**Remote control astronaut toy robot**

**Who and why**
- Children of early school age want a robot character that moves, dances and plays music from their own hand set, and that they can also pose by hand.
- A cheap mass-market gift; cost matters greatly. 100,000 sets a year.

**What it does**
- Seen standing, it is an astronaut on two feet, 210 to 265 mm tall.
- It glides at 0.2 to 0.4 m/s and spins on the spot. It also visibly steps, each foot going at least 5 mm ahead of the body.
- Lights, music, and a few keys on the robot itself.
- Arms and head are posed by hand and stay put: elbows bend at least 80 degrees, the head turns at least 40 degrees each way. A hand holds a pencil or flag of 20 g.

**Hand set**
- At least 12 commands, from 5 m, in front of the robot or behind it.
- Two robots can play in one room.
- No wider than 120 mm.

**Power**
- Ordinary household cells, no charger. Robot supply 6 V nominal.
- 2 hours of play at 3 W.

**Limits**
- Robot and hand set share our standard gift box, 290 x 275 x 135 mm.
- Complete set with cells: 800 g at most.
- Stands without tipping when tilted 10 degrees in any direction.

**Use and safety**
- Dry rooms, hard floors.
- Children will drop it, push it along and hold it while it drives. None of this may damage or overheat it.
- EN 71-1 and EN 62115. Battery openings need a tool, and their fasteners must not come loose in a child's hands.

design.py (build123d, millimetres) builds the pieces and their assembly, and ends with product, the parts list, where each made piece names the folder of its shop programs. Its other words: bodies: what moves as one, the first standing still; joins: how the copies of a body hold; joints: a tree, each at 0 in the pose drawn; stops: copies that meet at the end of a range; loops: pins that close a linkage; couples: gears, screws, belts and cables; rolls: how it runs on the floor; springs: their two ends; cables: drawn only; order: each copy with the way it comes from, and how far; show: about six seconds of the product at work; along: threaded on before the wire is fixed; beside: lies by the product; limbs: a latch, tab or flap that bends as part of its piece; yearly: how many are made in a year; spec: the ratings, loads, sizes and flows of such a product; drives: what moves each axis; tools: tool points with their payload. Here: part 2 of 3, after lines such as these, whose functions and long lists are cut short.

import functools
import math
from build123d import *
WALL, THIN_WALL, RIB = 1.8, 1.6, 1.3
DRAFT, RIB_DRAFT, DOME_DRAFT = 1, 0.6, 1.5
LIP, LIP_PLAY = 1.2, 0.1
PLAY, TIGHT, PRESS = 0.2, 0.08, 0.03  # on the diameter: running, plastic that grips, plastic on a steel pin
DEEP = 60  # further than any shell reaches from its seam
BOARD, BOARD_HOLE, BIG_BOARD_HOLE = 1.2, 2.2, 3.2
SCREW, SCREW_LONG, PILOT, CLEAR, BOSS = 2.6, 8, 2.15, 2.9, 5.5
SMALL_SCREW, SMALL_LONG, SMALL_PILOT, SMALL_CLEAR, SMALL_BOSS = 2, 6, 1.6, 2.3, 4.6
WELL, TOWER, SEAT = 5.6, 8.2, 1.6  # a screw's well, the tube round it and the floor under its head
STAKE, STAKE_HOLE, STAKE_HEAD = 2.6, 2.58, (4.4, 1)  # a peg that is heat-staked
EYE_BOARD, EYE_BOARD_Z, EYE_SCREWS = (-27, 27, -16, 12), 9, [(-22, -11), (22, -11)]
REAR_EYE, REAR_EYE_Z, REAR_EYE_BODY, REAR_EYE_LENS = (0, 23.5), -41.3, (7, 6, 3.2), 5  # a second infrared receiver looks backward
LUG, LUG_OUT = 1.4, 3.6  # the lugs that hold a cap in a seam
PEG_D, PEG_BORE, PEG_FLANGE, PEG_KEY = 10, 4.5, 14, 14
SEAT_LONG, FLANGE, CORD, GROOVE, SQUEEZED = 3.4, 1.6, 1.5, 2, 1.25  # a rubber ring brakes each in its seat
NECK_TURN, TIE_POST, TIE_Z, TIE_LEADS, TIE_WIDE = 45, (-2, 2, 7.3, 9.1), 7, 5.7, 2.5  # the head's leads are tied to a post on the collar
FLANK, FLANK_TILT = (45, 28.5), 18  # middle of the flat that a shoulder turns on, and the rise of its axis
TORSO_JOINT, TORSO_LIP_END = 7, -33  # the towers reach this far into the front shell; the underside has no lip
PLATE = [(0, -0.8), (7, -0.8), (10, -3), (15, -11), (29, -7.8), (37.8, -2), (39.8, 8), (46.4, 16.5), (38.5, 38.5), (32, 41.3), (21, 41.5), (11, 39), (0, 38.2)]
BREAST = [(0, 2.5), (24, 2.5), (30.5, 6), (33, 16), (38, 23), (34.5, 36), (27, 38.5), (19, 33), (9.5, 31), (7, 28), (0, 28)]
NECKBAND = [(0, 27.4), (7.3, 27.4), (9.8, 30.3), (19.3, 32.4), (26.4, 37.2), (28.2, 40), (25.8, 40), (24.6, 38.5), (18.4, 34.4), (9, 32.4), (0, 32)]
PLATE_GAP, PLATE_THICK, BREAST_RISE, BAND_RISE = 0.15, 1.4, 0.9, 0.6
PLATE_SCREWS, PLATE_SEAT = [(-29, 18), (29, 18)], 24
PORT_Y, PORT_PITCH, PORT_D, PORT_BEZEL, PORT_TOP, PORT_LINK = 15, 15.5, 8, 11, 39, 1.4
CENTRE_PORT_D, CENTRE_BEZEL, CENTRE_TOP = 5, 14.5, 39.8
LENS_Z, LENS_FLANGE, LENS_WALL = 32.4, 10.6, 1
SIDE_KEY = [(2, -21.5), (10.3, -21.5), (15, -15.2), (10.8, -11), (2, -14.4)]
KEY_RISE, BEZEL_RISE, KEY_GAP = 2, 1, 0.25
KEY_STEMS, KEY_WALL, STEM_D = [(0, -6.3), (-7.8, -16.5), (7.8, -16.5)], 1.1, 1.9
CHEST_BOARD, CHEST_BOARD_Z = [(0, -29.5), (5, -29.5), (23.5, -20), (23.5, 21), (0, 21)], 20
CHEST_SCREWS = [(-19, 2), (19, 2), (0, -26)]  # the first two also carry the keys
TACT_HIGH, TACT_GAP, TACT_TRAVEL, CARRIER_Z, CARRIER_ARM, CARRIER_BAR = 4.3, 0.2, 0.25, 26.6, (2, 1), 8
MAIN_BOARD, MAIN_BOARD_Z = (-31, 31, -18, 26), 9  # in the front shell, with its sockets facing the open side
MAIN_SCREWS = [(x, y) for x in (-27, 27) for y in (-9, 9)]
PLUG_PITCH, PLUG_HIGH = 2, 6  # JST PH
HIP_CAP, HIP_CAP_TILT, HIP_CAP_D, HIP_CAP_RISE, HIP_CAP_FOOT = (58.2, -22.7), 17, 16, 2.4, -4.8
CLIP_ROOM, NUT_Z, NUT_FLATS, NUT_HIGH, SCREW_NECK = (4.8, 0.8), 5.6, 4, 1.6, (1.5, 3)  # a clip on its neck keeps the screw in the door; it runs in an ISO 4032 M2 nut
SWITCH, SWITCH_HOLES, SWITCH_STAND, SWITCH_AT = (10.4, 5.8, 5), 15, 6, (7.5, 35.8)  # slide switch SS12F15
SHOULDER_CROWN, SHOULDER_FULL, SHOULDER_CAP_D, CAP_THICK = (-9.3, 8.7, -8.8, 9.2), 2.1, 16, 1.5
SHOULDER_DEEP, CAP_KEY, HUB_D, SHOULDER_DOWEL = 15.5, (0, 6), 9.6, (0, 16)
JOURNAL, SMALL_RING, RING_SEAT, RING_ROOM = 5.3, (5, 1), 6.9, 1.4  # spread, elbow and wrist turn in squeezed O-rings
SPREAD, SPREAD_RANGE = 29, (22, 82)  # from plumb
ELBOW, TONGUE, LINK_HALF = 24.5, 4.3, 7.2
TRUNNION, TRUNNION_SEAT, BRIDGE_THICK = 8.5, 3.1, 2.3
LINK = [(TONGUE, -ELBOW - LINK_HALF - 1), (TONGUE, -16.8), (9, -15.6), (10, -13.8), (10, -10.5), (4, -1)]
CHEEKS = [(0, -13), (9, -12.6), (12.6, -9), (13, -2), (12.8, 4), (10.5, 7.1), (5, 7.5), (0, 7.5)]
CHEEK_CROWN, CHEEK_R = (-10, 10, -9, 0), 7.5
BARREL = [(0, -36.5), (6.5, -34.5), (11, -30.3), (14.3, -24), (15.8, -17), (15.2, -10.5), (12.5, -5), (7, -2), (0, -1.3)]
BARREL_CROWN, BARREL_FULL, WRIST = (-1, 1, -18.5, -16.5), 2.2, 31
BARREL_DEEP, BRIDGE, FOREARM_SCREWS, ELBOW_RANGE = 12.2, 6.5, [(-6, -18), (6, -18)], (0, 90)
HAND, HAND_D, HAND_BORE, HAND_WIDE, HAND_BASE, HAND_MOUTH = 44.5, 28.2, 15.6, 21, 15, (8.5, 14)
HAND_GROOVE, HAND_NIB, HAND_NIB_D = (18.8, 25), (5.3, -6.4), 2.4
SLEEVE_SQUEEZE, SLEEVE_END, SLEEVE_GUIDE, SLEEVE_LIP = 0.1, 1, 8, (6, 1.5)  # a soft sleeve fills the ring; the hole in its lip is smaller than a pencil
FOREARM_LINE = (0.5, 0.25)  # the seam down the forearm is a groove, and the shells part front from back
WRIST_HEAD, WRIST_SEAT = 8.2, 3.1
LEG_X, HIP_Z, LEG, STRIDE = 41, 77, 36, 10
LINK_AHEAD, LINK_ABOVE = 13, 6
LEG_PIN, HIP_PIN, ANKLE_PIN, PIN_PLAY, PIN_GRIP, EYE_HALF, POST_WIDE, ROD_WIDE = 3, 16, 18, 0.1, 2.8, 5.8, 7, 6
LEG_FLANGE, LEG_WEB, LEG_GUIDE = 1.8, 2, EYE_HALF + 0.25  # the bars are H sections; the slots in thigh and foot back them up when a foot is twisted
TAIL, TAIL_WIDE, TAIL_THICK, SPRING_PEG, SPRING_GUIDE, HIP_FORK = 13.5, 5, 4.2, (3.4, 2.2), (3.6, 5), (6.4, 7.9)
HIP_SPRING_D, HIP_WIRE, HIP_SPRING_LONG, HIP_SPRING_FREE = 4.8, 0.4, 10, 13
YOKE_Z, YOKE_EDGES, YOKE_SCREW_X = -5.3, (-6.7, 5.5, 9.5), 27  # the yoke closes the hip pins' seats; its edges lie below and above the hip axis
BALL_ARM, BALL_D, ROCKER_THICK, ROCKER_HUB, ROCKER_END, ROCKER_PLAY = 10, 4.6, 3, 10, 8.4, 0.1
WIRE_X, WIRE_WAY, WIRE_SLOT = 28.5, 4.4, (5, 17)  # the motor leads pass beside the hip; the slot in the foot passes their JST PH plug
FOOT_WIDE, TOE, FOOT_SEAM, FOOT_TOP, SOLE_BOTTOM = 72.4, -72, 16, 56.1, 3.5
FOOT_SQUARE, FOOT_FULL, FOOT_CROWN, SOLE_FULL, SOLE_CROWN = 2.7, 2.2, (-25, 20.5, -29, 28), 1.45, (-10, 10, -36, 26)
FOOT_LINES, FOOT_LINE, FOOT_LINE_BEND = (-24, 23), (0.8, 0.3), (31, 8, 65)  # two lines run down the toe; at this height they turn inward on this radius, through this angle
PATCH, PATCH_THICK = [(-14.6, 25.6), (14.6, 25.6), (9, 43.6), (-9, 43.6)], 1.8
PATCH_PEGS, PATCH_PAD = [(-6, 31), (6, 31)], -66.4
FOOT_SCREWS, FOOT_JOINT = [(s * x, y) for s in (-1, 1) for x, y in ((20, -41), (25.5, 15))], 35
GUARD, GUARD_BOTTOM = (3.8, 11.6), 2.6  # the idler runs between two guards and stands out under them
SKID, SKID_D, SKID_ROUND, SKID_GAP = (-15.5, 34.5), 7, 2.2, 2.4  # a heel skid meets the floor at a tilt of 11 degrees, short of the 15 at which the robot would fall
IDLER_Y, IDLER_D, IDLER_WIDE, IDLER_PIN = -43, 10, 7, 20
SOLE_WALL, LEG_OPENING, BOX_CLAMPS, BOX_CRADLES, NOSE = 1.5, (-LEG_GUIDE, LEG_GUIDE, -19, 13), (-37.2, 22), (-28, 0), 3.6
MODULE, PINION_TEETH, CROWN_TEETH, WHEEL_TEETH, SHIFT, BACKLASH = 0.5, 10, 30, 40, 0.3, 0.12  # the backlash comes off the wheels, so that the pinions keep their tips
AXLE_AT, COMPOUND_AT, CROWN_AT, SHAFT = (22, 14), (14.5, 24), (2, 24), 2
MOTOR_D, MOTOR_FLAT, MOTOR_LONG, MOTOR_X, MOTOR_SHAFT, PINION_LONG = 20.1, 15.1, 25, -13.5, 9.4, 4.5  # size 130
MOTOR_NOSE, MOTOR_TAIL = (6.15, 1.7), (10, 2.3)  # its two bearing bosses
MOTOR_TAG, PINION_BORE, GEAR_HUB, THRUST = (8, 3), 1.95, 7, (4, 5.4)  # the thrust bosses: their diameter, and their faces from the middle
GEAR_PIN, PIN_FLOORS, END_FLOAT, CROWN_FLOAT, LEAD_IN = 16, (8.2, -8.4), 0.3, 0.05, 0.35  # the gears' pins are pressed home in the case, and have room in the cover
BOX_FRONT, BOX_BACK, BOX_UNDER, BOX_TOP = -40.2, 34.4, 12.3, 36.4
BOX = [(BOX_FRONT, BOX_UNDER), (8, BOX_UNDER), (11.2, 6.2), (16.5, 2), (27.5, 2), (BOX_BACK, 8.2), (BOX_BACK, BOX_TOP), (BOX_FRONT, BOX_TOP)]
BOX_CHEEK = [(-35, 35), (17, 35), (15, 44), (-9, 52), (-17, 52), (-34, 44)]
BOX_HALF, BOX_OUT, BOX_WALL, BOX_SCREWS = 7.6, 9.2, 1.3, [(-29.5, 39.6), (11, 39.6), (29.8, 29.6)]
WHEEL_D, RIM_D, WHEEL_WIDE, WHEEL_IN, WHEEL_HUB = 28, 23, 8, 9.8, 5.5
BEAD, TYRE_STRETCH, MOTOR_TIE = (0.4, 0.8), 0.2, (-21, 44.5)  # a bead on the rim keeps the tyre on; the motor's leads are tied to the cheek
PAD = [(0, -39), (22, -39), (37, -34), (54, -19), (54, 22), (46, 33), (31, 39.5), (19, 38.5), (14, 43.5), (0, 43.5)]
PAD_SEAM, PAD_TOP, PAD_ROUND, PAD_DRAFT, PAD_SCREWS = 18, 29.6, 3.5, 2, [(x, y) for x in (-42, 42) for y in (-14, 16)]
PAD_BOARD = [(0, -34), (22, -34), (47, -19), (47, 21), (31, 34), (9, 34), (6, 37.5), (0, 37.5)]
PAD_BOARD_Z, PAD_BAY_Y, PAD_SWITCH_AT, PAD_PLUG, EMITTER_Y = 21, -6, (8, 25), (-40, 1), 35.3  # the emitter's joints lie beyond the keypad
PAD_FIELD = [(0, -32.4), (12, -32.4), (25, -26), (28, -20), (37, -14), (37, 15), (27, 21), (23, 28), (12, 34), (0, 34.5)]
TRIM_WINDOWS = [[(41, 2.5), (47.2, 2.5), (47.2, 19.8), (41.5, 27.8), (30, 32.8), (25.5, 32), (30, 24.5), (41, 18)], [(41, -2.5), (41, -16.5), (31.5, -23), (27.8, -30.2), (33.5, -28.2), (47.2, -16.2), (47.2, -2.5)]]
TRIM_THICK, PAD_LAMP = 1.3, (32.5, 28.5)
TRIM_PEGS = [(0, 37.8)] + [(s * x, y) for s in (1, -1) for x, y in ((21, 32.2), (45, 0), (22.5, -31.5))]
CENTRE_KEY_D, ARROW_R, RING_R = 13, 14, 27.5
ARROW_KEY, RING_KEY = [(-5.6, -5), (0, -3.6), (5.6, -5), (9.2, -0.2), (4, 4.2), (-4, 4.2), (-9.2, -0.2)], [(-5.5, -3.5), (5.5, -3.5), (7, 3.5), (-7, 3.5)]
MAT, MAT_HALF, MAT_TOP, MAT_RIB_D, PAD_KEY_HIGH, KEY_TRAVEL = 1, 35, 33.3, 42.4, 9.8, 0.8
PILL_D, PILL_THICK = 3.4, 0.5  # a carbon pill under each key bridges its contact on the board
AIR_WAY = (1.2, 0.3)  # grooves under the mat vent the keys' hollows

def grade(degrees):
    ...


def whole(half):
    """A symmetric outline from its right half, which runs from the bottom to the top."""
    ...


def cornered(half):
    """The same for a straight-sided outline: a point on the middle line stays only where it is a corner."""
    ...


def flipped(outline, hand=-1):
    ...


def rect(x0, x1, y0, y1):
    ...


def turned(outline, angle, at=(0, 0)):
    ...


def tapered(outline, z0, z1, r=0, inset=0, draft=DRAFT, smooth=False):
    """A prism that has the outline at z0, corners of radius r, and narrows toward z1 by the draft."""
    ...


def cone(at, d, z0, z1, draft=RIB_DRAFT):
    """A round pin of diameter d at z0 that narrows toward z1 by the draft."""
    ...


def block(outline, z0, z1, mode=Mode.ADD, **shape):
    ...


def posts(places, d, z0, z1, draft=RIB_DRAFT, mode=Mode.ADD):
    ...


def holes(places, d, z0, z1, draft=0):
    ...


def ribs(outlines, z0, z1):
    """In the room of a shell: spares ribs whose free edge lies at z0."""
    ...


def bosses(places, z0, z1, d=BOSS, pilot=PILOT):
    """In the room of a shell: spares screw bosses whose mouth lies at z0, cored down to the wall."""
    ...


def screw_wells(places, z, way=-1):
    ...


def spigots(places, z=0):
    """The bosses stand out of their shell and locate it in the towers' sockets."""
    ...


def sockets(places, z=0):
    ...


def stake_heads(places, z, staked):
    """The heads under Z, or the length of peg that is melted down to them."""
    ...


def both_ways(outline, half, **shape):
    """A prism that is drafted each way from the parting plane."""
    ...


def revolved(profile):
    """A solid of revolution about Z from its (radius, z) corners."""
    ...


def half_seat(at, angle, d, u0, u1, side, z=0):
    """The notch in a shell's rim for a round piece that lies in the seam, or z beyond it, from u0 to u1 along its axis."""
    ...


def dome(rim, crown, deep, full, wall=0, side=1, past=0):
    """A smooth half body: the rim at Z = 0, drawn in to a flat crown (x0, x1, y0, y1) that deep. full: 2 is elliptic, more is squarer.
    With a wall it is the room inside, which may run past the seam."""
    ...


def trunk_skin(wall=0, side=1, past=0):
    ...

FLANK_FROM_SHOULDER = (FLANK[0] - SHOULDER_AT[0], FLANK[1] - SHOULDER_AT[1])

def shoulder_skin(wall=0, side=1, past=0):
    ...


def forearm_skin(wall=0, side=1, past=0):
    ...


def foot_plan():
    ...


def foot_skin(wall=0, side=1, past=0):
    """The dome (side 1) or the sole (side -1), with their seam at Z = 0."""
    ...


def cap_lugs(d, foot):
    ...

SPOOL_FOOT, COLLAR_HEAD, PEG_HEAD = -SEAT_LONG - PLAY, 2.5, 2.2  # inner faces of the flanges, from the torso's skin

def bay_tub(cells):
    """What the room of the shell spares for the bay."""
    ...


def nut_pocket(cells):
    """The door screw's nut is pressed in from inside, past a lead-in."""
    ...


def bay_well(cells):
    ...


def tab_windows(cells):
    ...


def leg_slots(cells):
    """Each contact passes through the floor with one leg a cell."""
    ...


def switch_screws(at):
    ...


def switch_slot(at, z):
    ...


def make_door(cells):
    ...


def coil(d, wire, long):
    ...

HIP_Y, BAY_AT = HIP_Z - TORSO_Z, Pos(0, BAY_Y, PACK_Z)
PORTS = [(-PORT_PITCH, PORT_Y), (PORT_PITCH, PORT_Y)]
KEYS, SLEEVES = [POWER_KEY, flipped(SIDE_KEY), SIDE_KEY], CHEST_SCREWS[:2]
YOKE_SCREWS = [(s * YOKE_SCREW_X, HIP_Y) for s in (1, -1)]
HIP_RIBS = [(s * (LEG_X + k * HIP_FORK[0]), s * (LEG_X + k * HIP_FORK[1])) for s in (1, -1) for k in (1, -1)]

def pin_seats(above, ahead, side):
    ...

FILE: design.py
def make_chest_plate():
    with BuildPart() as plate:
        add(trunk_skin(-PLATE_GAP - PLATE_THICK) & tapered(cornered(PLATE), 5, DEEP, r=1.5, inset=-0.2, draft=RIB_DRAFT))
        add(trunk_skin(-PLATE_GAP - PLATE_THICK - BREAST_RISE) & tapered(cornered(BREAST), 10, DEEP, r=2, inset=-0.4))
        add(trunk_skin(-PLATE_GAP - PLATE_THICK - BREAST_RISE - BAND_RISE) & tapered(cornered(NECKBAND), 15, CENTRE_TOP + 2, r=0.4, inset=-0.2, draft=RIB_DRAFT))
        block(rect(-PORT_PITCH, PORT_PITCH, PORT_Y - PORT_LINK / 2, PORT_Y + PORT_LINK / 2), PORT_TOP - 0.1, LENS_Z, draft=-DRAFT)
        posts(PORTS, PORT_BEZEL, PORT_TOP, LENS_Z, -8)
        posts([(0, PORT_Y)], CENTRE_BEZEL, CENTRE_TOP, LENS_Z, -8)
        add(trunk_skin(-PLATE_GAP) - [cone(at, LENS_FLANGE - 0.2, LENS_Z + LENS_WALL + PLAY, DEEP, -RIB_DRAFT) for at in (*PORTS, (0, PORT_Y))], mode=Mode.SUBTRACT)
        holes(PORTS, PORT_D + PLAY, LENS_Z, DEEP)
        holes([(0, PORT_Y)], CENTRE_PORT_D + PLAY, LENS_Z, DEEP)
        holes([(0, PORT_Y)], CENTRE_BEZEL - 2.6, CENTRE_TOP, CENTRE_TOP - 1.6, 55)
        holes([(0, PORT_Y)], PORT_D + PLAY, LENS_Z, LENS_Z + 3.6)
        add([trunk_skin(-PLATE_GAP - PLATE_THICK / 2) & post for post in plate_posts()])
    return plate.part


def plate_posts():
    return [cone(at, BOSS, PLATE_SEAT, DEEP, -RIB_DRAFT) - cone(at, PILOT, PLATE_SEAT, DEEP) for at in PLATE_SCREWS]


def make_lens(d, high):
    with BuildPart() as lens:
        posts([(0, 0)], d, 0, high, DRAFT)
        fillet(lens.edges().sort_by(Axis.Z)[-1], d / 5)
        posts([(0, 0)], LENS_FLANGE, 0, LENS_WALL, DRAFT)
        holes([(0, 0)], d - 2.4, 0, high - 1.4, DRAFT)
    return lens.part


def make_port_lens():
    return make_lens(PORT_D, PORT_TOP - LENS_Z + 0.4)


def make_centre_lens():
    return make_lens(CENTRE_PORT_D, CENTRE_TOP - LENS_Z - 0.6)


def make_button_carrier():
    (wide, thick), (x, y), stem_z = CARRIER_ARM, SLEEVES[1], CHEST_BOARD_Z + BOARD + TACT_HIGH + TACT_GAP
    level = SIDE_KEY[2][1] - wide / 2
    arm = [(x, y - 3), (x, level + wide), (13, level + wide), (13, level), (x + 0.8, level), (x + wide, level + 1.2), (x + wide, y - 3)]
    bar = whole([(8, CARRIER_BAR), (x - 2, y + 1), (x - 2, y + 4.4), (8.6, CARRIER_BAR + wide + 1)])
    with BuildPart() as room:
        add([trunk_skin(KEY_WALL - KEY_RISE) & tapered(key, CARRIER_Z, DEEP, r=0.4, inset=KEY_WALL - 0.1) for key in KEYS])
        bosses(KEY_STEMS, CARRIER_Z, DEEP, STEM_D, None)
    with BuildPart() as carrier:
        add([trunk_skin(-KEY_RISE) & tapered(key, CARRIER_Z, DEEP, r=1.1, inset=-0.1) for key in KEYS])
        for outline in (bar, rect(-2, 2, -3, CARRIER_BAR + 1), arm, flipped(arm)):  # spring arms
            block(outline, CARRIER_Z, CARRIER_Z + thick)
        add(room.part, mode=Mode.SUBTRACT)
        posts(KEY_STEMS, STEM_D, CARRIER_Z, stem_z)
        posts(SLEEVES, TOWER, CARRIER_Z, CHEST_BOARD_Z + BOARD, DRAFT)
        posts(SLEEVES, TOWER, CARRIER_Z, CARRIER_Z + thick, DRAFT)
        holes(SLEEVES, SMALL_BOSS + PLAY, CHEST_BOARD_Z + BOARD, DEEP, -RIB_DRAFT)
    return carrier.part


def make_hip_cap():
    r = HIP_CAP_D / 2
    with BuildPart() as cap:
        with BuildSketch(Plane.XZ):
            with BuildLine():
                Polyline((r - 0.1, 0.2), (r, HIP_CAP_FOOT), (r - RIB, HIP_CAP_FOOT), (r - RIB - 0.1, -0.7))
                TangentArc((0, HIP_CAP_RISE - 1.5), (r - RIB - 0.1, -0.7), tangent=(1, 0))
                Line((0, HIP_CAP_RISE - 1.5), (0, HIP_CAP_RISE))
                TangentArc((0, HIP_CAP_RISE), (r - 0.1, 0.2), tangent=(1, 0))
            make_face()
        revolve(axis=Axis.Z)
        cap_lugs(HIP_CAP_D, HIP_CAP_FOOT)
        holes([(0, 0)], HIP_CAP_D - 2 * RIB + 0.1, HIP_CAP_FOOT, HIP_CAP_FOOT + LUG, 3)
    return cap.part


def bare_board(outline, screws, hole):
    with BuildPart() as board:
        with BuildSketch():
            Polygon(*outline, align=None)
            with Locations(screws):
                Circle(hole / 2, mode=Mode.SUBTRACT)
        extrude(amount=BOARD)
    return board.part


def make_main_board():
    return bare_board(rect(*MAIN_BOARD), MAIN_SCREWS, BIG_BOARD_HOLE)


def make_chest_board():
    return bare_board(cornered(CHEST_BOARD), CHEST_SCREWS, BOARD_HOLE)


def make_eye_board():
    return bare_board(rect(*EYE_BOARD), EYE_SCREWS, BOARD_HOLE)


# ---------------------------------------------------------------- arm

HUB_FACE, CAP_FLOOR = LINK_HALF + 0.2, SHOULDER_DEEP - CAP_THICK + 0.3  # where the shells guide the link's hub, and where the cap seats


def shoulder_seats(side):
    """The slot that the link swings in, and the peg's seat."""
    low, high = SPREAD_RANGE
    link, cheek = LINK[3][0] + 0.02, CHEEKS[3][0] + 0.4
    slot = [*turned([(-link, -9.5), (-link, -30)], low), (30, -25), *turned([(cheek, -30), (cheek, -16), (link, -14.5), (link, -9.5)], high), *turned([(0, -9)], 52)]
    return [tapered(slot, side * (HUB_FACE + 0.1), -side, draft=-RIB_DRAFT), half_seat(FLANK_FROM_SHOULDER, FLANK_TILT, PEG_D + PLAY, -1, PEG_HEAD + 0.2, side)]


def shoulder_ribs(side):
    key = PEG_KEY / 2 + PLAY
    ribs([turned(rect(0, PEG_HEAD + FLANGE, key, key + RIB), FLANK_TILT, FLANK_FROM_SHOULDER), turned(rect(0, PEG_HEAD + FLANGE - 1, -key, -key - RIB), FLANK_TILT, FLANK_FROM_SHOULDER),
          turned(rect(LINK[3][0] + 0.1, LINK[3][0] + 0.1 + RIB, -14, -9), SPREAD_RANGE[1])], 0, side * DEEP)


def cap_socket(grown=0):
    r, bore, floor = SHOULDER_CAP_D / 2 + 0.15 + grown, JOURNAL / 2 + 0.25 + grown, CAP_FLOOR - grown
    return revolved([(0, DEEP), (0, HUB_FACE), (bore, HUB_FACE), (bore + 0.1, floor), (r, floor), (r + 0.85, DEEP)])


@functools.cache
def make_left_shoulder_front():
    with BuildPart() as room:
        add(shoulder_skin(THIN_WALL, 1, 2))
        shoulder_ribs(1)
        add(cap_socket(RIB), mode=Mode.SUBTRACT)
        bosses([(0, 0)], HUB_FACE, DEEP, HUB_D - 0.4, None)
        bosses([SHOULDER_DOWEL], 0, DEEP, 3.2, None)
    with BuildPart() as shell:
        add(shoulder_skin())
        add(room.part, mode=Mode.SUBTRACT)
        add([cap_socket(), *shoulder_seats(1)], mode=Mode.SUBTRACT)
        holes([CAP_KEY], 1.8, CAP_FLOOR, CAP_FLOOR - RIB - 0.1)
        posts([SHOULDER_DOWEL], 2, 0, -2.5, 2)
    return shell.part


@functools.cache
def make_left_shoulder_rear():
    with BuildPart() as room:
        add(shoulder_skin(THIN_WALL, -1, 2))
        shoulder_ribs(-1)
        bosses([(0, 0)], -HUB_FACE, -DEEP, HUB_D - 0.8, None)
        bosses([SHOULDER_DOWEL], 0, -DEEP, 4.4, 2.1)
    with BuildPart() as shell:
        add(shoulder_skin(0, -1))
        add(room.part, mode=Mode.SUBTRACT)
        add(shoulder_seats(-1), mode=Mode.SUBTRACT)
        holes([(0, 0)], JOURNAL + PLAY, -HUB_FACE - LIP, 1 - HUB_FACE, -DRAFT)
        screw_wells([(0, 0)], -HUB_FACE - LIP)
    return shell.part


def other_hand(part):
    with BuildPart() as other:
        add(part)
        mirror(about=Plane.YZ, mode=Mode.REPLACE)
    return other.part


def make_right_shoulder_front():
    return other_hand(make_left_shoulder_front())


def make_right_shoulder_rear():
    return other_hand(make_left_shoulder_rear())


def make_shoulder_cap():
    with BuildPart() as cap:
        posts([(0, 0)], SHOULDER_CAP_D, 0, CAP_THICK + 0.3, 3)
        fillet(cap.edges().sort_by(Axis.Z)[-1], 0.9)
        end = -CAP_FLOOR - HUB_FACE - LIP + 0.1  # its stem is the spread axis and takes the shoulder's screw
        posts([(0, 0)], JOURNAL, end, 0, -RIB_DRAFT)
        chamfer(cap.edges().sort_by(Axis.Z)[0], 0.3)
        holes([(0, 0)], PILOT, end, -2, RIB_DRAFT)
        posts([CAP_KEY], 1.6, 0, -RIB, 3)
    return cap.part


def tongue_profile(r):
    """Seen from the side, the link is round about the elbow."""
    with BuildPart() as bar:
        with BuildSketch(Plane.YZ):
            SlotCenterToCenter(2 * ELBOW, 2 * r)
        extrude(amount=DEEP / 4, both=True)
    return bar.part


def link_pocket():
    """The link is cored from behind."""
    half = [(TONGUE - 1.5, -ELBOW - LINK_HALF + 2.2), (TONGUE - 1.5, -15.4), (8.3, -13.9), (8.3, -10.9), (4.4, -5.2)]
    return tapered(whole(half), -DEEP / 4, LINK_HALF, r=0.6, inset=-0.15, draft=RIB_DRAFT) & (Pos(0, 0, -DEEP / 4) * both_ways(rect(-20, 20, -40, 0), DEEP / 4, draft=0) + tongue_profile(LINK_HALF - THIN_WALL))


def make_upper_arm_link():
    with BuildPart() as link:
        add(both_ways(whole(LINK), LINK_HALF + 1, draft=RIB_DRAFT, r=0.6))
        add(tongue_profile(LINK_HALF), mode=Mode.INTERSECT)
        for side in (1, -1):
            posts([(0, 0)], HUB_D, 0, side * (HUB_FACE - PLAY / 2))
        with BuildSketch(Plane.YZ):
            with Locations((-ELBOW, 0)):
                Circle(JOURNAL / 2)
        extrude(amount=TRUNNION, both=True)
        chamfer([e for e in link.edges().filter_by(GeomType.CIRCLE) if abs(abs(e.arc_center.X) - TRUNNION) < 0.01 and e.is_closed], 0.3)
        add(link_pocket(), mode=Mode.SUBTRACT)
        for side in (1, -1):
            holes([(0, 0)], JOURNAL + 2 * PLAY, 0, side * DEEP, -RIB_DRAFT)
        holes([(0, 0)], RING_SEAT + 0.05, 2 * RING_ROOM - HUB_FACE, -HUB_FACE)
    return link.part


def forearm_seats(side):
    """The trunnions' and the wrist's half bearings, each with the room for its ring."""
    mouths = [((TONGUE + PLAY, 0), 0), ((-TONGUE - PLAY, 0), 180), ((0, -WRIST), 90)]
    return [half_seat(at, angle, d, -0.5, long, side) for at, angle in mouths for d, long in ((JOURNAL + PLAY, TRUNNION - TONGUE), (RING_SEAT, RING_ROOM))]


def fork_gap():
    """The gap between the cheeks, in front of the bridge that stops the straight elbow."""
    return tapered(rect(-TONGUE - PLAY, TONGUE + PLAY, -CHEEK_R, BRIDGE + 0.2), -LINK_HALF - 0.05, 1, draft=-RIB_DRAFT)


def forearm_room(side):
    with BuildPart() as room:
        add(forearm_skin(THIN_WALL - 0.1, side, 2))
        ribs([rect(-WRIST_HEAD / 2 - 1, WRIST_HEAD / 2 + 1, -WRIST, -WRIST + WRIST_SEAT)], 0, side * DEEP)
        ribs([rect(s * TONGUE, s * (TONGUE + PLAY + TRUNNION_SEAT), -5, CHEEK_R) for s in (1, -1)], 0, side * DEEP)
        bosses(FOREARM_SCREWS, 0, side * DEEP, *((BOSS, PILOT) if side > 0 else (TOWER, None)))
    return room.part


def forearm_line(side):
    wide, deep = FOREARM_LINE
    barrel = dome(whole(BARREL), BARREL_CROWN, BARREL_DEEP, BARREL_FULL, deep, side, 1)
    return tapered(rect(-wide / 2, wide / 2, -WRIST - 1, 1 - CHEEK_R), side * 4, side * (BARREL_DEEP + 1), draft=0) - barrel


def make_forearm_front():
    room = forearm_room(1)
    with BuildPart() as shell:
        add(forearm_skin())
        add(forearm_line(1), mode=Mode.SUBTRACT)
        add(room, mode=Mode.SUBTRACT)
        add(forearm_seats(1), mode=Mode.SUBTRACT)
        spigots(FOREARM_SCREWS)
    return shell.part


def make_forearm_rear():
    room = forearm_room(-1)
    with BuildPart() as shell:
        add(forearm_skin(0, -1))
        add(forearm_line(-1), mode=Mode.SUBTRACT)
        block(rect(-TONGUE - 1.6, TONGUE + 1.6, -CHEEK_R - 1, BRIDGE), 0, -LINK_HALF - BRIDGE_THICK, r=0.6)
        add(room, mode=Mode.SUBTRACT)
        add([fork_gap(), *forearm_seats(-1)], mode=Mode.SUBTRACT)
        sockets(FOREARM_SCREWS)
    return shell.part


def hand_grooves():
    """The ring is cored from both faces, down to a web in its middle."""
    inner, outer, half = HAND_GROOVE[0] / 2, HAND_GROOVE[1] / 2, HAND_WIDE / 2
    grooves = [revolved([(inner + 0.15, s * 0.8), (outer - 0.15, s * 0.8), (outer, s * (half + 1)), (inner, s * (half + 1))]) for s in (1, -1)]
    return [groove - both_ways(hand_mouth(), half + 2, inset=-THIN_WALL) for groove in grooves]


def hand_mouth():
    return whole([(HAND_MOUTH[1] / 2 + 1, -HAND_D / 2 - 1), (HAND_MOUTH[0] / 2 - 0.8, -HAND_BORE / 2 + 3)])


def make_hand():
    inner, outer, half, base = HAND_BORE / 2, HAND_D / 2, HAND_WIDE / 2, HAND - WRIST - 0.15
    with BuildPart() as hand:
        with BuildSketch(Plane.XZ) as section:
            Polygon((inner, 0), (inner + 0.2, -half), (outer - 0.2, -half), (outer, 0), (outer - 0.2, half), (inner + 0.2, half), align=None)
            fillet([v for v in section.vertices() if abs(v.Y) > 1], 0.6)
        revolve(axis=Axis.Z)
        add(both_ways(whole([(HAND_BASE / 2 + 1, base - 3.6), (HAND_BASE / 2, base)]), half - 2))
        add(both_ways(rect(-DEEP, DEEP, -DEEP, base), half + 1), mode=Mode.INTERSECT)
        for side in (1, -1):
            posts([HAND_NIB, *flipped([HAND_NIB])], HAND_NIB_D, 0, side * (half - 0.7), DRAFT)
        add(both_ways(hand_mouth(), half + 1, draft=-DRAFT), mode=Mode.SUBTRACT)
        add(hand_grooves(), mode=Mode.SUBTRACT)
        head = base + WRIST_SEAT + 0.35  # the headed peg
        add(Rot(-90, 0, 0) * revolved([(0, base - 0.5), (JOURNAL / 2, base - 0.5), (JOURNAL / 2, head), (WRIST_HEAD / 2, head + 0.1), (WRIST_HEAD / 2, head + 1.5), (0, head + 1.8)]))
    return hand.part


def make_hand_sleeve():
    """Pressed into the hand's ring past the nibs, which then hold it. Its lip grips a pencil and its ribs keep that straight."""
    r, half, (grip, lip) = HAND_BORE / 2 + SLEEVE_SQUEEZE, HAND_WIDE / 2 + SLEEVE_END, SLEEVE_LIP
    room, nib_end = r - WALL, HAND_WIDE / 2 - 0.6
    with BuildPart() as sleeve:
        add(revolved([(grip / 2, -lip / 2), (room, -lip / 2), (room + 0.2, -half), (r - 0.6, -half), (r, 0.6 - half),
                      (r, half - 0.6), (r - 0.6, half), (room + 0.2, half), (room, lip / 2), (grip / 2, lip / 2)]))
        add([both_ways(turned(rect(SLEEVE_GUIDE / 2, room + 0.6, -0.5, 0.5), 60 * k), half - SLEEVE_END, draft=RIB_DRAFT) for k in range(6)])
        holes([HAND_NIB, *flipped([HAND_NIB])], HAND_NIB_D + PLAY, -nib_end, nib_end)
    return sleeve.part


# ---------------------------------------------------------------- leg: X backward, Y up, Z across, about the upper pin

def leg_link(wide, eye):
    add(both_ways(rect(-wide / 2, wide / 2, -LEG, 0), EYE_HALF))
    for side in (1, -1):
        for s in (1, -1):
            pocket = rect(LEG_FLANGE - wide / 2, wide / 2 - LEG_FLANGE, (s * LEG_FLANGE - LEG) / 2, (s * (LEG - eye) - LEG) / 2)
            block(pocket, side * EYE_HALF, side * LEG_WEB / 2, r=0.6, mode=Mode.SUBTRACT)
        posts([(0, 0), (0, -LEG)], eye, 0, side * EYE_HALF)
        holes([(0, 0), (0, -LEG)], LEG_PIN - PRESS, 0, side * PIN_GRIP)
        holes([(0, 0), (0, -LEG)], LEG_PIN - PRESS, side * PIN_GRIP, side * EYE_HALF, -4)  # the lead-in


def make_leg_post():
    with BuildPart() as post:
        add(both_ways(rect(-TAIL_WIDE / 2, TAIL_WIDE / 2, 2, TAIL + 3), TAIL_THICK / 2))
        add(Pos(-TAIL_WIDE / 2, TAIL) * Rot(0, -90, 0) * cone((0, 0), SPRING_PEG[0], -0.2, SPRING_PEG[1], 15))
        add(both_ways([(2, -2.4), (BALL_ARM, -1.3), (BALL_ARM, 1.3), (2, 2.4)], 1.5))  # the arm that works the rocker
        with Locations((BALL_ARM, 0)):
            Sphere(BALL_D / 2)
        leg_link(POST_WIDE, POST_WIDE + 0.4)
    return post.part


def make_parallel_link():
    with BuildPart() as link:
        leg_link(ROD_WIDE, ROD_WIDE + 1.2)
    return link.part


ROCKER_Z = -BALL_ARM - ROCKER_THICK / 2  # its rear face


def make_hip_yoke():
    """Drawn as the torso is. Screwed to the front shell, it shuts both legs in and carries the rocker."""
    (low, waist, top), back, pivot = (HIP_Y + y for y in YOKE_EDGES), YOKE_Z - WALL, [(0, HIP_Y)]
    inner, outer, face = LEG_X - HIP_FORK[1], LEG_X + HIP_FORK[1], ROCKER_Z + ROCKER_THICK + ROCKER_PLAY / 2
    with BuildPart() as yoke:
        block(whole([(outer + 0.3, low), (outer + 0.3, top), (inner - 1, top), (inner - 5, waist)]), back, YOKE_Z, r=0.5)
        for x in HIP_RIBS:
            block(rect(*x, low + 0.3, top - 0.3), YOKE_Z, -LIP - 0.1, draft=RIB_DRAFT)
            finger = rect(*x, HIP_Y + LINK_ABOVE - 1.4, HIP_Y + LINK_ABOVE + 1.4)  # keeps the parallel link's pin at the bottom of its slot
            block(finger, -LIP - 0.1, LINK_AHEAD - (LEG_PIN + PIN_PLAY) / 2, inset=0.06, draft=RIB_DRAFT)
        add(pin_seats(0, 0, -1), mode=Mode.SUBTRACT)
        block(rect(-inner - 0.5, inner + 0.5, low + 0.5, low + 0.5 + RIB), YOKE_Z, YOKE_Z + 3, draft=RIB_DRAFT)
        posts(YOKE_SCREWS, TOWER, TORSO_JOINT, YOKE_Z, -RIB_DRAFT)
        for s in (1, -1):
            block(rect(s * (YOKE_SCREW_X + WELL / 2 + 0.5), s * (inner + 0.5), HIP_Y + 2, HIP_Y + 2 + RIB), YOKE_Z, YOKE_Z + 3, draft=RIB_DRAFT)
            block(rect(s * inner, s * (inner + RIB), HIP_Y - 4, HIP_Y + 4), back, face + ROCKER_PLAY)  # steadies the rocker's arm
            block(rect(s * LEG_X - BALL_D / 2 - 0.7, s * LEG_X + BALL_D / 2 + 0.7, HIP_Y - 3.8, HIP_Y + 3.8), back, YOKE_Z, r=1, draft=0, mode=Mode.SUBTRACT)
        sockets(YOKE_SCREWS, TORSO_JOINT)
        posts(pivot, ROCKER_HUB - 2, back, face, DRAFT)
        posts(pivot, BOSS, ROCKER_Z - ROCKER_PLAY, face, -RIB_DRAFT)
        posts(pivot, BOSS, YOKE_Z, YOKE_Z + 2)
        holes(pivot, PILOT, ROCKER_Z - ROCKER_PLAY, YOKE_Z + 2, RIB_DRAFT)
    return yoke.part


def make_hip_rocker():
    with BuildPart() as rocker:
        end = LEG_X + BALL_D / 2 + 2.6
        block([(0, -ROCKER_HUB / 2), (end, -ROCKER_END / 2), (end, ROCKER_END / 2), (0, ROCKER_HUB / 2), (-end, ROCKER_END / 2), (-end, -ROCKER_END / 2)], 0, ROCKER_THICK, r=2)
        with BuildSketch():
            with Locations((-LEG_X, 0), (LEG_X, 0)):
                SlotCenterToCenter(1.2, BALL_D + ROCKER_PLAY)
            Circle((BOSS + PLAY) / 2)
        extrude(amount=ROCKER_THICK, mode=Mode.SUBTRACT)
        chamfer([e for wire in rocker.faces().sort_by(Axis.Z)[-1].inner_wires() for e in wire.edges()], 0.3)
    return rocker.part


def make_hip_spring():
    return coil(HIP_SPRING_D, HIP_WIRE, HIP_SPRING_LONG)


# ---------------------------------------------------------------- foot; dome and sole are drawn about their seam

UP = -FOOT_SEAM  # adds to a height above the floor
ANKLES = [(0, HIP_Z - LEG), (-LINK_AHEAD, HIP_Z + LINK_ABOVE - LEG)]


def peg_holes():
    return [Solid.make_cylinder(STAKE_HOLE / 2, 20, Plane((x, PATCH_PAD + 0.5, z + UP), z_dir=(0, -1, 0))) for x, z in PATCH_PEGS]


def foot_line(x):
    """Seen from the front, a line comes down the toe and turns in toward the patch."""
    (z, r, angle), s = FOOT_LINE_BEND, math.copysign(1, x)
    with BuildPart() as band:
        with BuildSketch(Plane.XZ.offset(20)):
            with BuildLine():
                Line((x, FOOT_TOP), (x, z + UP))
                JernArc((x, z + UP), (0, -1), r, -s * angle)
            trace(line_width=FOOT_LINE[0])
        extrude(amount=-TOE - 20)
    return band.part


@functools.cache
def make_left_foot_dome():
    with BuildPart() as room:
        add(foot_skin(SOLE_WALL, 1, 3))
        bosses(FOOT_SCREWS, FOOT_JOINT + UP, DEEP)
        ribs([rect(-BOX_OUT, BOX_OUT, y - RIB / 2, y + RIB / 2) for y in BOX_CLAMPS], BOX_TOP + UP, DEEP)
        ribs([rect(x - 3, x + 3, TOE, PATCH_PAD - 0.03) for x, z in PATCH_PEGS], PATCH_PEGS[0][1] - 2.6 + UP, DEEP)
        ribs([rect(-LEG_GUIDE - RIB, LEG_GUIDE + RIB, LEG_OPENING[2] - RIB, LEG_OPENING[3] + RIB)], FOOT_TOP + UP - 3.5, DEEP)
    lines = [foot_line(x) - foot_skin(FOOT_LINE[1]) for x in FOOT_LINES]
    with BuildPart() as shell:
        add(foot_skin())
        add(lines, mode=Mode.SUBTRACT)
        add(room.part, mode=Mode.SUBTRACT)
        block(rect(*LEG_OPENING), FOOT_TOP + UP, FOOT_TOP + UP - 4, r=0.8, draft=-RIB_DRAFT, mode=Mode.SUBTRACT)
        wide, long = WIRE_SLOT
        block(turned(rect(-wide / 2, wide / 2, -long / 2, long / 2), 0, (WIRE_X - LEG_X, 0)), FOOT_TOP + UP - 3, FOOT_TOP, r=1.5, draft=0, mode=Mode.SUBTRACT)
        add(peg_holes(), mode=Mode.SUBTRACT)
        spigots(FOOT_SCREWS, FOOT_JOINT + UP)
    return shell.part


def make_right_foot_dome():
    return other_hand(make_left_foot_dome())


def sole_windows():
    """The gearbox's belly, the drive wheel and the idler show through the sole."""
    y, reach = AXLE_AT[0], WHEEL_D / 2 + 0.4
    drive = [(-BOX_OUT - 0.3, 9), (BOX_OUT, 9), (BOX_OUT, y - reach), (WHEEL_IN + WHEEL_WIDE + 1, y - reach), (WHEEL_IN + WHEEL_WIDE + 1, y + reach), (BOX_OUT, y + reach), (BOX_OUT, BOX_BACK + 0.4), (-BOX_OUT - 0.3, BOX_BACK + 0.4)]
    return [tapered(outline, UP + 1, -1, draft=-3) for outline in (drive, rect(-GUARD[0], GUARD[0], IDLER_Y - IDLER_D / 2 - 0.6, IDLER_Y + IDLER_D / 2 + 0.6))]


@functools.cache
def make_left_sole():
    guards = [rect(s * (GUARD[0] - 0.5), s * GUARD[1], IDLER_Y - 3.6, IDLER_Y + 3.6) for s in (1, -1)]
    with BuildPart() as room:
        add(foot_skin(SOLE_WALL, -1, 1))
        bosses(FOOT_SCREWS, FOOT_JOINT + UP, UP, TOWER, None)
        ribs([rect(-BOX_OUT - 2.4, BOX_OUT + 2.4, y - RIB / 2, y + RIB / 2) for y in BOX_CRADLES], -0.5, UP)
        block(rect(-BOX_OUT - 0.1, BOX_OUT + 0.1, BOX_CRADLES[0] - 2, BOX_CRADLES[1] + 2), BOX_UNDER + UP, 0, draft=-DRAFT)
        ribs(guards, IDLER_D - 1 + UP, UP)
        posts([SKID], SKID_D - 2 * SOLE_WALL, SKID_GAP + SKID_ROUND + UP, -1, -3)
    with BuildPart() as sole:
        add(foot_skin(0, -1))
        for guard in guards:
            block(guard, SOLE_BOTTOM + 2.5 + UP, GUARD_BOTTOM + UP, r=0.8, draft=2)
        skid = cone(SKID, SKID_D, SKID_GAP + UP, -2, -3)
        add(skid.fillet(SKID_ROUND, [skid.edges().sort_by(Axis.Z)[0]]))
        add(room.part, mode=Mode.SUBTRACT)
        posts(FOOT_SCREWS, TOWER, FOOT_JOINT + UP, 0, -RIB_DRAFT)
        sockets(FOOT_SCREWS, FOOT_JOINT + UP)
        add(sole_windows(), mode=Mode.SUBTRACT)
        add(half_seat((0, IDLER_Y), 0, SHAFT + 0.1, -IDLER_PIN / 2 - 0.2, IDLER_PIN / 2 + 0.2, -1).moved(Pos(0, 0, IDLER_D / 2 + UP)), mode=Mode.SUBTRACT)
        block(rect(-IDLER_PIN / 2 - 0.2, IDLER_PIN / 2 + 0.2, IDLER_Y - NOSE / 2 - 0.1, IDLER_Y + NOSE / 2 + 0.1), IDLER_D / 2 + 0.8 + UP, -1, draft=-DRAFT, mode=Mode.SUBTRACT)
    return sole.part


def make_right_sole():
    return other_hand(make_left_sole())


def toe_skin(grown):
    """The toe, midway between left and right foot, seen from the front: Y up from the floor, Z forward."""
    half = (FOOT_CROWN[1] - FOOT_CROWN[0]) / 2
    return Rot(-90, 0, 0) * Pos(0, 0, FOOT_SEAM) * dome(foot_plan(), (-half, half, *FOOT_CROWN[2:]), FOOT_TOP - FOOT_SEAM, FOOT_FULL, -grown)

def make_toe_patch(staked=True):
    with BuildPart() as patch:
        add(toe_skin(PATCH_THICK) & tapered(PATCH, -TOE - 16, DEEP + 20, r=1.6, inset=-1.2, draft=5))
        add(toe_skin(0.12), mode=Mode.SUBTRACT)
        add([toe_skin(PATCH_THICK / 2) & cone(at, STAKE, -PATCH_PAD, DEEP + 20, 0) for at in PATCH_PEGS])
        stake_heads(PATCH_PEGS, -PATCH_PAD, staked)
    return patch.part


def make_idler_wheel():
    r, half = IDLER_D / 2, IDLER_WIDE / 2
    with BuildPart() as idler:
        with BuildSketch(Plane.XZ):
            with BuildLine():
                ThreePointArc((r - 0.6, -half), (r, 0), (r - 0.6, half))
                Polyline((r - 0.6, half), (SHAFT / 2 + 0.1, half), (SHAFT / 2 + 0.1, -half), (r - 0.6, -half))
            make_face()
        revolve(axis=Axis.Z)
    return idler.part


# ---------------------------------------------------------------- gearbox

GEAR_Z = {"crown": -3.3, "first": (2, 5), "second": (-2, 1)}  # where the crown's face and the two spur stages lie across the box
HUB_END, COMPOUND_END = THRUST[1] - END_FLOAT / 2, GEAR_Z["second"][0] - 1


def gearbox_seats(side):
    """Half seats for the motor's two bosses, and the notch for its tags."""
    at = (MOTOR_X, CROWN_AT[1])
    tags = tapered(rect(BOX_FRONT - 1, BOX_FRONT + BOX_WALL + 0.3, at[1] + 6.2, at[1] + 9.6), side * 5, -side, draft=-DRAFT)
    return [half_seat(at, 0, MOTOR_NOSE[0] + 0.1, 0, 2.5, side), half_seat(at, 180, MOTOR_TAIL[0] + 0.1, MOTOR_LONG, MOTOR_LONG + 3, side), tags]


def pin_holes(places, d, mouth, floor):
    holes(places, d, mouth, floor)
    holes(places, d + 2 * LEAD_IN, mouth, mouth + math.copysign(LEAD_IN, floor), 45)


def gearbox_half(side):
    foot = IDLER_D / 2 + SHAFT / 2
    nose = [(IDLER_Y - NOSE / 2, foot), (IDLER_Y + NOSE / 2, foot), (IDLER_Y + NOSE / 2, 9.6), (-35, 13.5), (-35, 21), (-39.5, 21), (IDLER_Y - NOSE / 2, 14)]
    tower = (BOSS, PILOT) if side > 0 else (TOWER, None)
    with BuildPart() as room:
        block(BOX, -side, side * BOX_HALF, r=1, inset=BOX_WALL, draft=RIB_DRAFT)
        ribs([rect(MOTOR_X + 0.15, MOTOR_X + 0.15 + RIB, BOX_UNDER, BOX_TOP)], 0, side * BOX_OUT)
        bosses(BOX_SCREWS, 0, side * BOX_OUT, *tower)
        x, y = BOX_SCREWS[2]
        ribs([rect(x + 1.5, BOX_BACK, y - 2, y + 2)], 0, side * BOX_OUT)
        bosses([CROWN_AT, COMPOUND_AT, AXLE_AT], side * THRUST[1], side * BOX_OUT, THRUST[0], None)
        if side < 0:
            bosses([COMPOUND_AT], COMPOUND_END - END_FLOAT / 2, -BOX_OUT, 4.8, None)
    with BuildPart() as half:
        block(BOX, side * BOX_OUT, 0, r=2, draft=RIB_DRAFT)
        block(BOX_CHEEK, side * BOX_HALF, side * BOX_OUT, r=1, draft=0)
        block(nose, side * BOX_HALF, side * BOX_OUT, r=0.4, draft=0)
        posts(BOX_SCREWS[:2], tower[0], 0, side * BOX_OUT, -RIB_DRAFT)
        add([tapered(rect(x - 2, x + 2, BOX_TOP - 0.5, y - 1.5), 0, side * BOX_OUT, draft=-RIB_DRAFT) for x, y in BOX_SCREWS[:2]])
        posts(ANKLES, 6.4, side * (EYE_HALF + PLAY), side * BOX_HALF, -DRAFT)
        add(room.part, mode=Mode.SUBTRACT)
        add(gearbox_seats(side), mode=Mode.SUBTRACT)
        if side > 0:
            pin_holes([CROWN_AT, COMPOUND_AT], SHAFT - PRESS, THRUST[1], PIN_FLOORS[0])
        else:
            pin_holes([CROWN_AT], SHAFT + PIN_PLAY, -THRUST[1], PIN_FLOORS[1])
            pin_holes([COMPOUND_AT], SHAFT + PIN_PLAY, COMPOUND_END - END_FLOAT / 2, PIN_FLOORS[1])
        pin_holes(ANKLES, LEG_PIN + PIN_PLAY, side * (EYE_HALF + PLAY), side * BOX_OUT)
        pin_holes([AXLE_AT], SHAFT + PIN_PLAY, side * THRUST[1], side * BOX_OUT)
        for s in (1, -1):  # slots for the cable tie
            block(turned(rect(-1.6, 1.6, s * TIE_POST[1], s * (TIE_POST[1] + 1.3)), 0, MOTOR_TIE), side * BOX_HALF, side * BOX_OUT, draft=0, mode=Mode.SUBTRACT)
        if side > 0:
            holes(BOX_SCREWS[:2], PILOT, 0, BOX_HALF, RIB_DRAFT)
            spigots(BOX_SCREWS)
        else:
            sockets(BOX_SCREWS)
    return half.part


def make_gearbox_case():
    return gearbox_half(1)


def make_gearbox_cover():
    return gearbox_half(-1)


def spur_teeth(count, shift, z0, z1):
    """Involute teeth of 20 degrees, one of them on +X."""
    pitch = MODULE * count / 2
    base, tip, root = pitch * math.cos(math.radians(20)), pitch + MODULE * (1 + shift), pitch - MODULE * (1.25 - shift)
    involute = lambda r: math.tan(math.acos(min(base / r, 1))) - math.acos(min(base / r, 1))
    thick = MODULE * (math.pi / 2 + 2 * shift * grade(20)) - (BACKLASH if count == WHEEL_TEETH else 0)
    spot = lambda r, s, k: (*turned([(r, 0)], 360 * k / count + s * math.degrees(thick / 2 / pitch + involute(pitch) - involute(r)))[0], z0)
    low, outline = max(base, root + 0.05), []
    for k in range(count):
        outline += [Edge.make_line(spot(root, -1, k), spot(low, -1, k)), Edge.make_three_point_arc(*(spot(r, -1, k) for r in (low, (low + tip) / 2, tip))),
                    Edge.make_line(spot(tip, -1, k), spot(tip, 1, k)), Edge.make_three_point_arc(*(spot(r, 1, k) for r in (tip, (low + tip) / 2, low))),
                    Edge.make_line(spot(low, 1, k), spot(root, 1, k)), Edge.make_line(spot(root, 1, k), spot(root, -1, k + 1))]
    extrude(Face(Wire(outline)), z1 - z0, dir=(0, 0, 1))


def gear_bore(d, z0, z1):
    add(revolved([(0, z0), (d / 2 + 0.25, z0), (d / 2, z0 + 0.3), (d / 2, z1 - 0.3), (d / 2 + 0.25, z1), (0, z1)]), mode=Mode.SUBTRACT)


def make_motor_pinion():
    with BuildPart() as pinion:
        spur_teeth(PINION_TEETH, SHIFT, 0, PINION_LONG)
        gear_bore(PINION_BORE, 0, PINION_LONG)
    return pinion.part


def make_crown_gear():
    """The teeth push it against the cover's thrust boss, where it still meshes 0.95 deep."""
    face, r, foot = GEAR_Z["crown"], MODULE * CROWN_TEETH / 2, CROWN_FLOAT - THRUST[1]
    tip, top = face + 2.3 * MODULE, THRUST[1] + CROWN_FLOAT - END_FLOAT
    with BuildPart() as gear:
        posts([(0, 0)], 2 * r + 2.6, face, face - 1.5, DRAFT)
        posts([(0, 0)], GEAR_HUB, face - 1.5, foot, DRAFT)
        posts([(0, 0)], 6.4, GEAR_Z["first"][0] - 0.8, face, -DRAFT)
        with BuildSketch(Plane.YZ.offset(r - 0.3)) as tooth:
            Polygon((-0.48, face), (0.48, face), (0.11, tip), (-0.11, tip), align=None)
        tooth = extrude(amount=1.5, mode=Mode.PRIVATE)
        with PolarLocations(0, CROWN_TEETH):
            add(tooth)
        spur_teeth(PINION_TEETH, SHIFT, GEAR_Z["first"][0] - 0.8, top)
        gear_bore(SHAFT + TIGHT, foot, top)
    return gear.part


def gear_webs(z0, z1):
    """A 40-tooth wheel is dished on both sides, down to a web."""
    for z, way in ((z0, 1), (z1, -1)):
        add(revolved([(3.5, z), (8, z), (7.8, z + way * 0.8), (3.7, z + way * 0.8)]), mode=Mode.SUBTRACT)


def make_compound_gear():
    (z0, z1), end = GEAR_Z["first"], COMPOUND_END
    with BuildPart() as gear:
        spur_teeth(WHEEL_TEETH, -SHIFT, z0, z1)
        gear_webs(z0, z1)
        spur_teeth(PINION_TEETH, SHIFT, end, z0)
        posts([(0, 0)], GEAR_HUB - 0.2, z1, HUB_END, DRAFT)
        gear_bore(SHAFT + 0.15, end, HUB_END)
    return gear.part


def make_output_gear():
    z0, z1 = GEAR_Z["second"]
    with BuildPart() as gear:
        spur_teeth(WHEEL_TEETH, -SHIFT, z0, z1)
        gear_webs(z0, z1)
        posts([(0, 0)], GEAR_HUB - 0.2, z0, -HUB_END, DRAFT)
        posts([(0, 0)], 3.8, z1, HUB_END, RIB_DRAFT)
        gear_bore(SHAFT - PRESS, -HUB_END, HUB_END)
    return gear.part


AXLE_ENDS = (-BOX_OUT, WHEEL_IN + WHEEL_WIDE)
AXLE_KNURLS = [(-4, 4), (WHEEL_IN + 1.5, WHEEL_IN + WHEEL_WIDE - 1)]  # under the output gear and under the wheel


def make_drive_axle():
    with BuildPart() as axle:
        posts([(0, 0)], SHAFT, *AXLE_ENDS, 0)
        chamfer(axle.edges().filter_by(GeomType.CIRCLE), 0.3)
    return axle.part


def bead(r):
    high, half = BEAD
    return [(r, WHEEL_WIDE / 2 - half), (r + high, WHEEL_WIDE / 2), (r, WHEEL_WIDE / 2 + half)]


def make_drive_wheel():
    r, hub = RIM_D / 2, WHEEL_HUB / 2
    with BuildPart() as wheel:
        add(revolved([(0, 0), (r - 0.4, 0), (r - 0.06, 0.4), *bead(r), (r - 0.06, WHEEL_WIDE - 0.4), (r - 0.4, WHEEL_WIDE), (r - 1.4, WHEEL_WIDE), (r - 1.6, 1.5),
                      (hub + 0.1, 1.5), (hub, WHEEL_WIDE), (0, WHEEL_WIDE)]))
        with PolarLocations(0, 6):
            block(rect(hub - 0.5, r - 1, -0.5, 0.5), WHEEL_WIDE - 2.5, 1, draft=-RIB_DRAFT)
        gear_bore(SHAFT - PRESS, 0, WHEEL_WIDE)
    return wheel.part


def make_tyre():
    r, z0, z1 = RIM_D / 2 - TYRE_STRETCH, 0.5, WHEEL_WIDE - 0.5
    with BuildPart() as tyre:
        with BuildSketch(Plane.XZ) as section:
            Polygon((r, z0), (WHEEL_D / 2, z0), (WHEEL_D / 2, z1), (r, z1), *reversed(bead(r)), align=None)
            fillet(section.vertices().group_by(Axis.X)[-1], 1.5)
        revolve(axis=Axis.Z)
    return tyre.part


# ---------------------------------------------------------------- hand set

PAD_BAY_AT = Pos(0, PAD_BAY_Y)
PAD_KEY_PLACES = [(0, 0)] + [turned([(0, ARROW_R)], 90 * k)[0] for k in range(4)] + [turned([(0, RING_R)], 36 * k)[0] for k in range(10)]


def pad_keys(z0, z1, grown=0, draft=DRAFT):
    """The centre key, four arrows and a ring of ten."""
    shapes = [turned(ARROW_KEY, 90 * k, PAD_KEY_PLACES[1 + k]) for k in range(4)] + [turned(RING_KEY, 36 * k, PAD_KEY_PLACES[5 + k]) for k in range(10)]
    return [cone((0, 0), CENTRE_KEY_D + 2 * grown, z0, z1, draft)] + [tapered(shape, z0, z1, r=1.4, inset=-grown, draft=draft) for shape in shapes]


def pad_skin(wall=0, side=1, past=0):
    """The upper (side 1) or the lower half, from the seam."""
    end = PAD_TOP - wall if side > 0 else wall
    body = tapered(cornered(PAD), PAD_SEAM - side * past, end, r=PAD_ROUND, inset=wall - past * grade(PAD_DRAFT), draft=PAD_DRAFT)
    return body.fillet(3 - wall, body.edges().group_by(Axis.Z)[-1 if side > 0 else 0])


def emitter_seat(side):
    return half_seat((0, PAD[-1][1]), 90, 5.4, -WALL - 1, 1, side).moved(Pos(0, 0, PAD_SEAM))


def make_remote_top():
    board = PAD_BOARD_Z + BOARD
    with BuildPart() as room:
        add(pad_skin(WALL, 1, 2))
        bosses(PAD_SCREWS, board, PAD_TOP)
        r = MAT_RIB_D / 2  # holds the keypad down
        add(revolved([(r - 0.55, board + MAT), (r + 0.55, board + MAT), (r + 0.7, PAD_TOP), (r - 0.7, PAD_TOP)]), mode=Mode.SUBTRACT)
    with BuildPart() as shell:
        add(pad_skin())
        block(cornered(PAD), PAD_SEAM, PAD_SEAM - LIP, r=PAD_ROUND, inset=WALL / 2, draft=0)
        add(room.part, mode=Mode.SUBTRACT)
        add([emitter_seat(1), *pad_keys(PAD_TOP - WALL - 0.5, PAD_TOP + 1, KEY_GAP, 0)], mode=Mode.SUBTRACT)
        holes(TRIM_PEGS, STAKE_HOLE, PAD_TOP - WALL - 0.5, PAD_TOP)
        holes(PAD_SCREWS, PILOT, board, PAD_TOP - WALL + 0.4, RIB_DRAFT)
        holes([PAD_LAMP], 3.2, PAD_TOP - WALL - 0.5, PAD_TOP)
    return shell.part


def make_remote_bottom():
    with BuildPart() as room:
        add(pad_skin(WALL, -1, 2))
        add([PAD_BAY_AT * part for part in bay_tub(2)], mode=Mode.SUBTRACT)
        bosses(PAD_SCREWS, PAD_BOARD_Z, 0, TOWER, None)
        bosses(switch_screws(PAD_SWITCH_AT), WALL + SWITCH_STAND, 0, SMALL_BOSS, SMALL_PILOT)
    with BuildPart() as shell:
        add(pad_skin(0, -1))
        block(cornered(PAD), PAD_SEAM, PAD_SEAM - LIP, r=PAD_ROUND, inset=WALL / 2 - LIP_PLAY, draft=0, mode=Mode.SUBTRACT)
        add(room.part, mode=Mode.SUBTRACT)
        add([PAD_BAY_AT * part for part in bay_tub(2)[:1]])
        posts(PAD_SCREWS, TOWER, PAD_BOARD_Z, PAD_SEAM - LIP, -RIB_DRAFT)
        add([emitter_seat(-1), *(PAD_BAY_AT * part for part in (bay_well(2), nut_pocket(2), *tab_windows(2), *leg_slots(2)))], mode=Mode.SUBTRACT)
        switch_slot(PAD_SWITCH_AT, 0)
        screw_wells(PAD_SCREWS, PAD_BOARD_Z)
    return shell.part


def make_remote_trim(staked=True):
    with BuildPart() as trim:
        block(cornered(PAD), 0, TRIM_THICK, r=PAD_ROUND - 1, inset=3.2, draft=15)
        for window in (cornered(PAD_FIELD), *TRIM_WINDOWS, *(flipped(w) for w in TRIM_WINDOWS)):
            block(window, -0.5, TRIM_THICK + 0.5, r=1, draft=-10, mode=Mode.SUBTRACT)
        posts(TRIM_PEGS, STAKE, 0, -WALL)
        stake_heads(TRIM_PEGS, -WALL, staked)
    return trim.part


def air_ways():
    """A ring under the outer keys, and a cross that runs from the centre key through the arrows to that ring and to the mat's two ends."""
    half, deep = AIR_WAY[0] / 2, AIR_WAY[1]
    cross = [tapered(rect(-x, x, -y, y), 0, deep, draft=0) for x, y in ((MAT_HALF, half), (half, RING_R))]
    return revolved(rect(RING_R - half, RING_R + half, 0, deep)) + cross


def make_keypad():
    with BuildPart() as mat:
        block(cornered(PAD_BOARD), 0, MAT, r=2)
        block(rect(-MAT_HALF, MAT_HALF, -DEEP, MAT_TOP), 0, MAT, draft=0, mode=Mode.INTERSECT)
        holes([PAD_LAMP], 9, 0, MAT)
        add(pad_keys(MAT, MAT + 1, 1.05, 35))  # the skirts that the keys snap on
        add(pad_keys(MAT + 1, PAD_KEY_HIGH))
        add(pad_keys(0, KEY_TRAVEL + 0.5, 0.95, 30), mode=Mode.SUBTRACT)
        add(pad_keys(KEY_TRAVEL + 0.5, PAD_KEY_HIGH - 2.5, -1.1, 2), mode=Mode.SUBTRACT)  # cored round a stem
        posts(PAD_KEY_PLACES, PILL_D, KEY_TRAVEL + PILL_THICK, PAD_KEY_HIGH - 2.5, -DRAFT)
        add(air_ways(), mode=Mode.SUBTRACT)
    return mat.part


def make_remote_board():
    return bare_board(cornered(PAD_BOARD), PAD_SCREWS, BIG_BOARD_HOLE)


def make_remote_door():
    return make_door(2)


# ---------------------------------------------------------------- bought parts

def make_screw(d, long):
    with BuildPart() as screw:
        add(revolved([(0, -long), (0.1 * d, -long), (d / 2, 0.8 * d - long), (d / 2, 0), (0.95 * d, 0), (0.95 * d, 0.48 * d), (0.64 * d, 0.83 * d), (0, 0.83 * d)]))
        with PolarLocations(0, 2, angular_range=180):
            block(rect(-d / 2, d / 2, -0.11 * d, 0.11 * d), 0.83 * d, 0.35 * d, draft=5, mode=Mode.SUBTRACT)
    return screw.part


def make_door_screw():
    """An M2 screw with a neck under its head."""
    (neck, long), r = SCREW_NECK, SMALL_SCREW / 2
    with BuildPart() as screw:
        add(make_screw(SMALL_SCREW, SMALL_LONG))
        holes([(0, 0)], 2 * SMALL_SCREW, 0, -SMALL_LONG)
        add(revolved([(0, 0), (neck / 2, 0), (neck / 2, -long), (r, -long), (r, 0.2 - SMALL_LONG), (r - 0.2, -SMALL_LONG), (0, -SMALL_LONG)]))
    return screw.part


def make_door_clip():
    with BuildPart() as clip:
        with BuildSketch():
            Circle(2)
            Circle(SCREW_NECK[0] / 2, mode=Mode.SUBTRACT)
            Rectangle(2, 1.28, align=(Align.MIN, Align.CENTER), mode=Mode.SUBTRACT)
        extrude(amount=0.4)
    return clip.part


def make_door_nut():
    with BuildPart() as nut:
        with BuildSketch():
            RegularPolygon(NUT_FLATS / 2, 6, major_radius=False)
            Circle(SMALL_SCREW / 2, mode=Mode.SUBTRACT)
        extrude(amount=NUT_HIGH)
    return nut.part


def disc(d, thick, bore=0):
    with BuildPart() as piece:
        posts([(0, 0)], d, 0, thick, 0)
        if bore:
            holes([(0, 0)], bore, 0, thick)
    return piece.part


def make_rear_receiver():
    (long, wide, high), r = REAR_EYE_BODY, REAR_EYE_LENS / 2
    with BuildPart() as receiver:
        posts([(0, 0)], 2 * r, 0, -r - 0.5, 0)
        fillet(receiver.edges().sort_by(Axis.Z)[0], r - 0.3)
        block(rect(-long / 2, long / 2, -wide / 2, wide / 2), 0, high, draft=0)
        for y in (-PLUG_PITCH, 0, PLUG_PITCH):
            block(rect(long / 2, long / 2 + 3, y - 0.25, y + 0.25), high - 1, high - 0.6, draft=0)
    return receiver.part


def make_pin(d, long):
    with BuildPart() as pin:
        posts([(0, 0)], d, 0, long, 0)
        chamfer(pin.edges().filter_by(GeomType.CIRCLE), d / 10)
    return pin.part


def make_ring(bore, cord):
    with BuildPart() as ring:
        Torus((bore + cord) / 2, cord / 2)
    return ring.part


def make_cable_tie():  # drawn tight, with its tail cut off
    (x0, x1, y0, y1), wide = TIE_POST, TIE_WIDE
    with BuildPart() as tie:
        block(rect(x0 - 1, x1 + 1, TIE_LEADS - 1.5, y1 + 1), 0, wide, r=1.2, draft=0)
        block(rect(x0, x1, y1, y1 + 4.4), -0.8, wide + 0.8, r=0.5, draft=0)
        block(rect(x0, x1, TIE_LEADS - 0.5, y1), -1, wide + 1, draft=0, mode=Mode.SUBTRACT)
    return tie.part
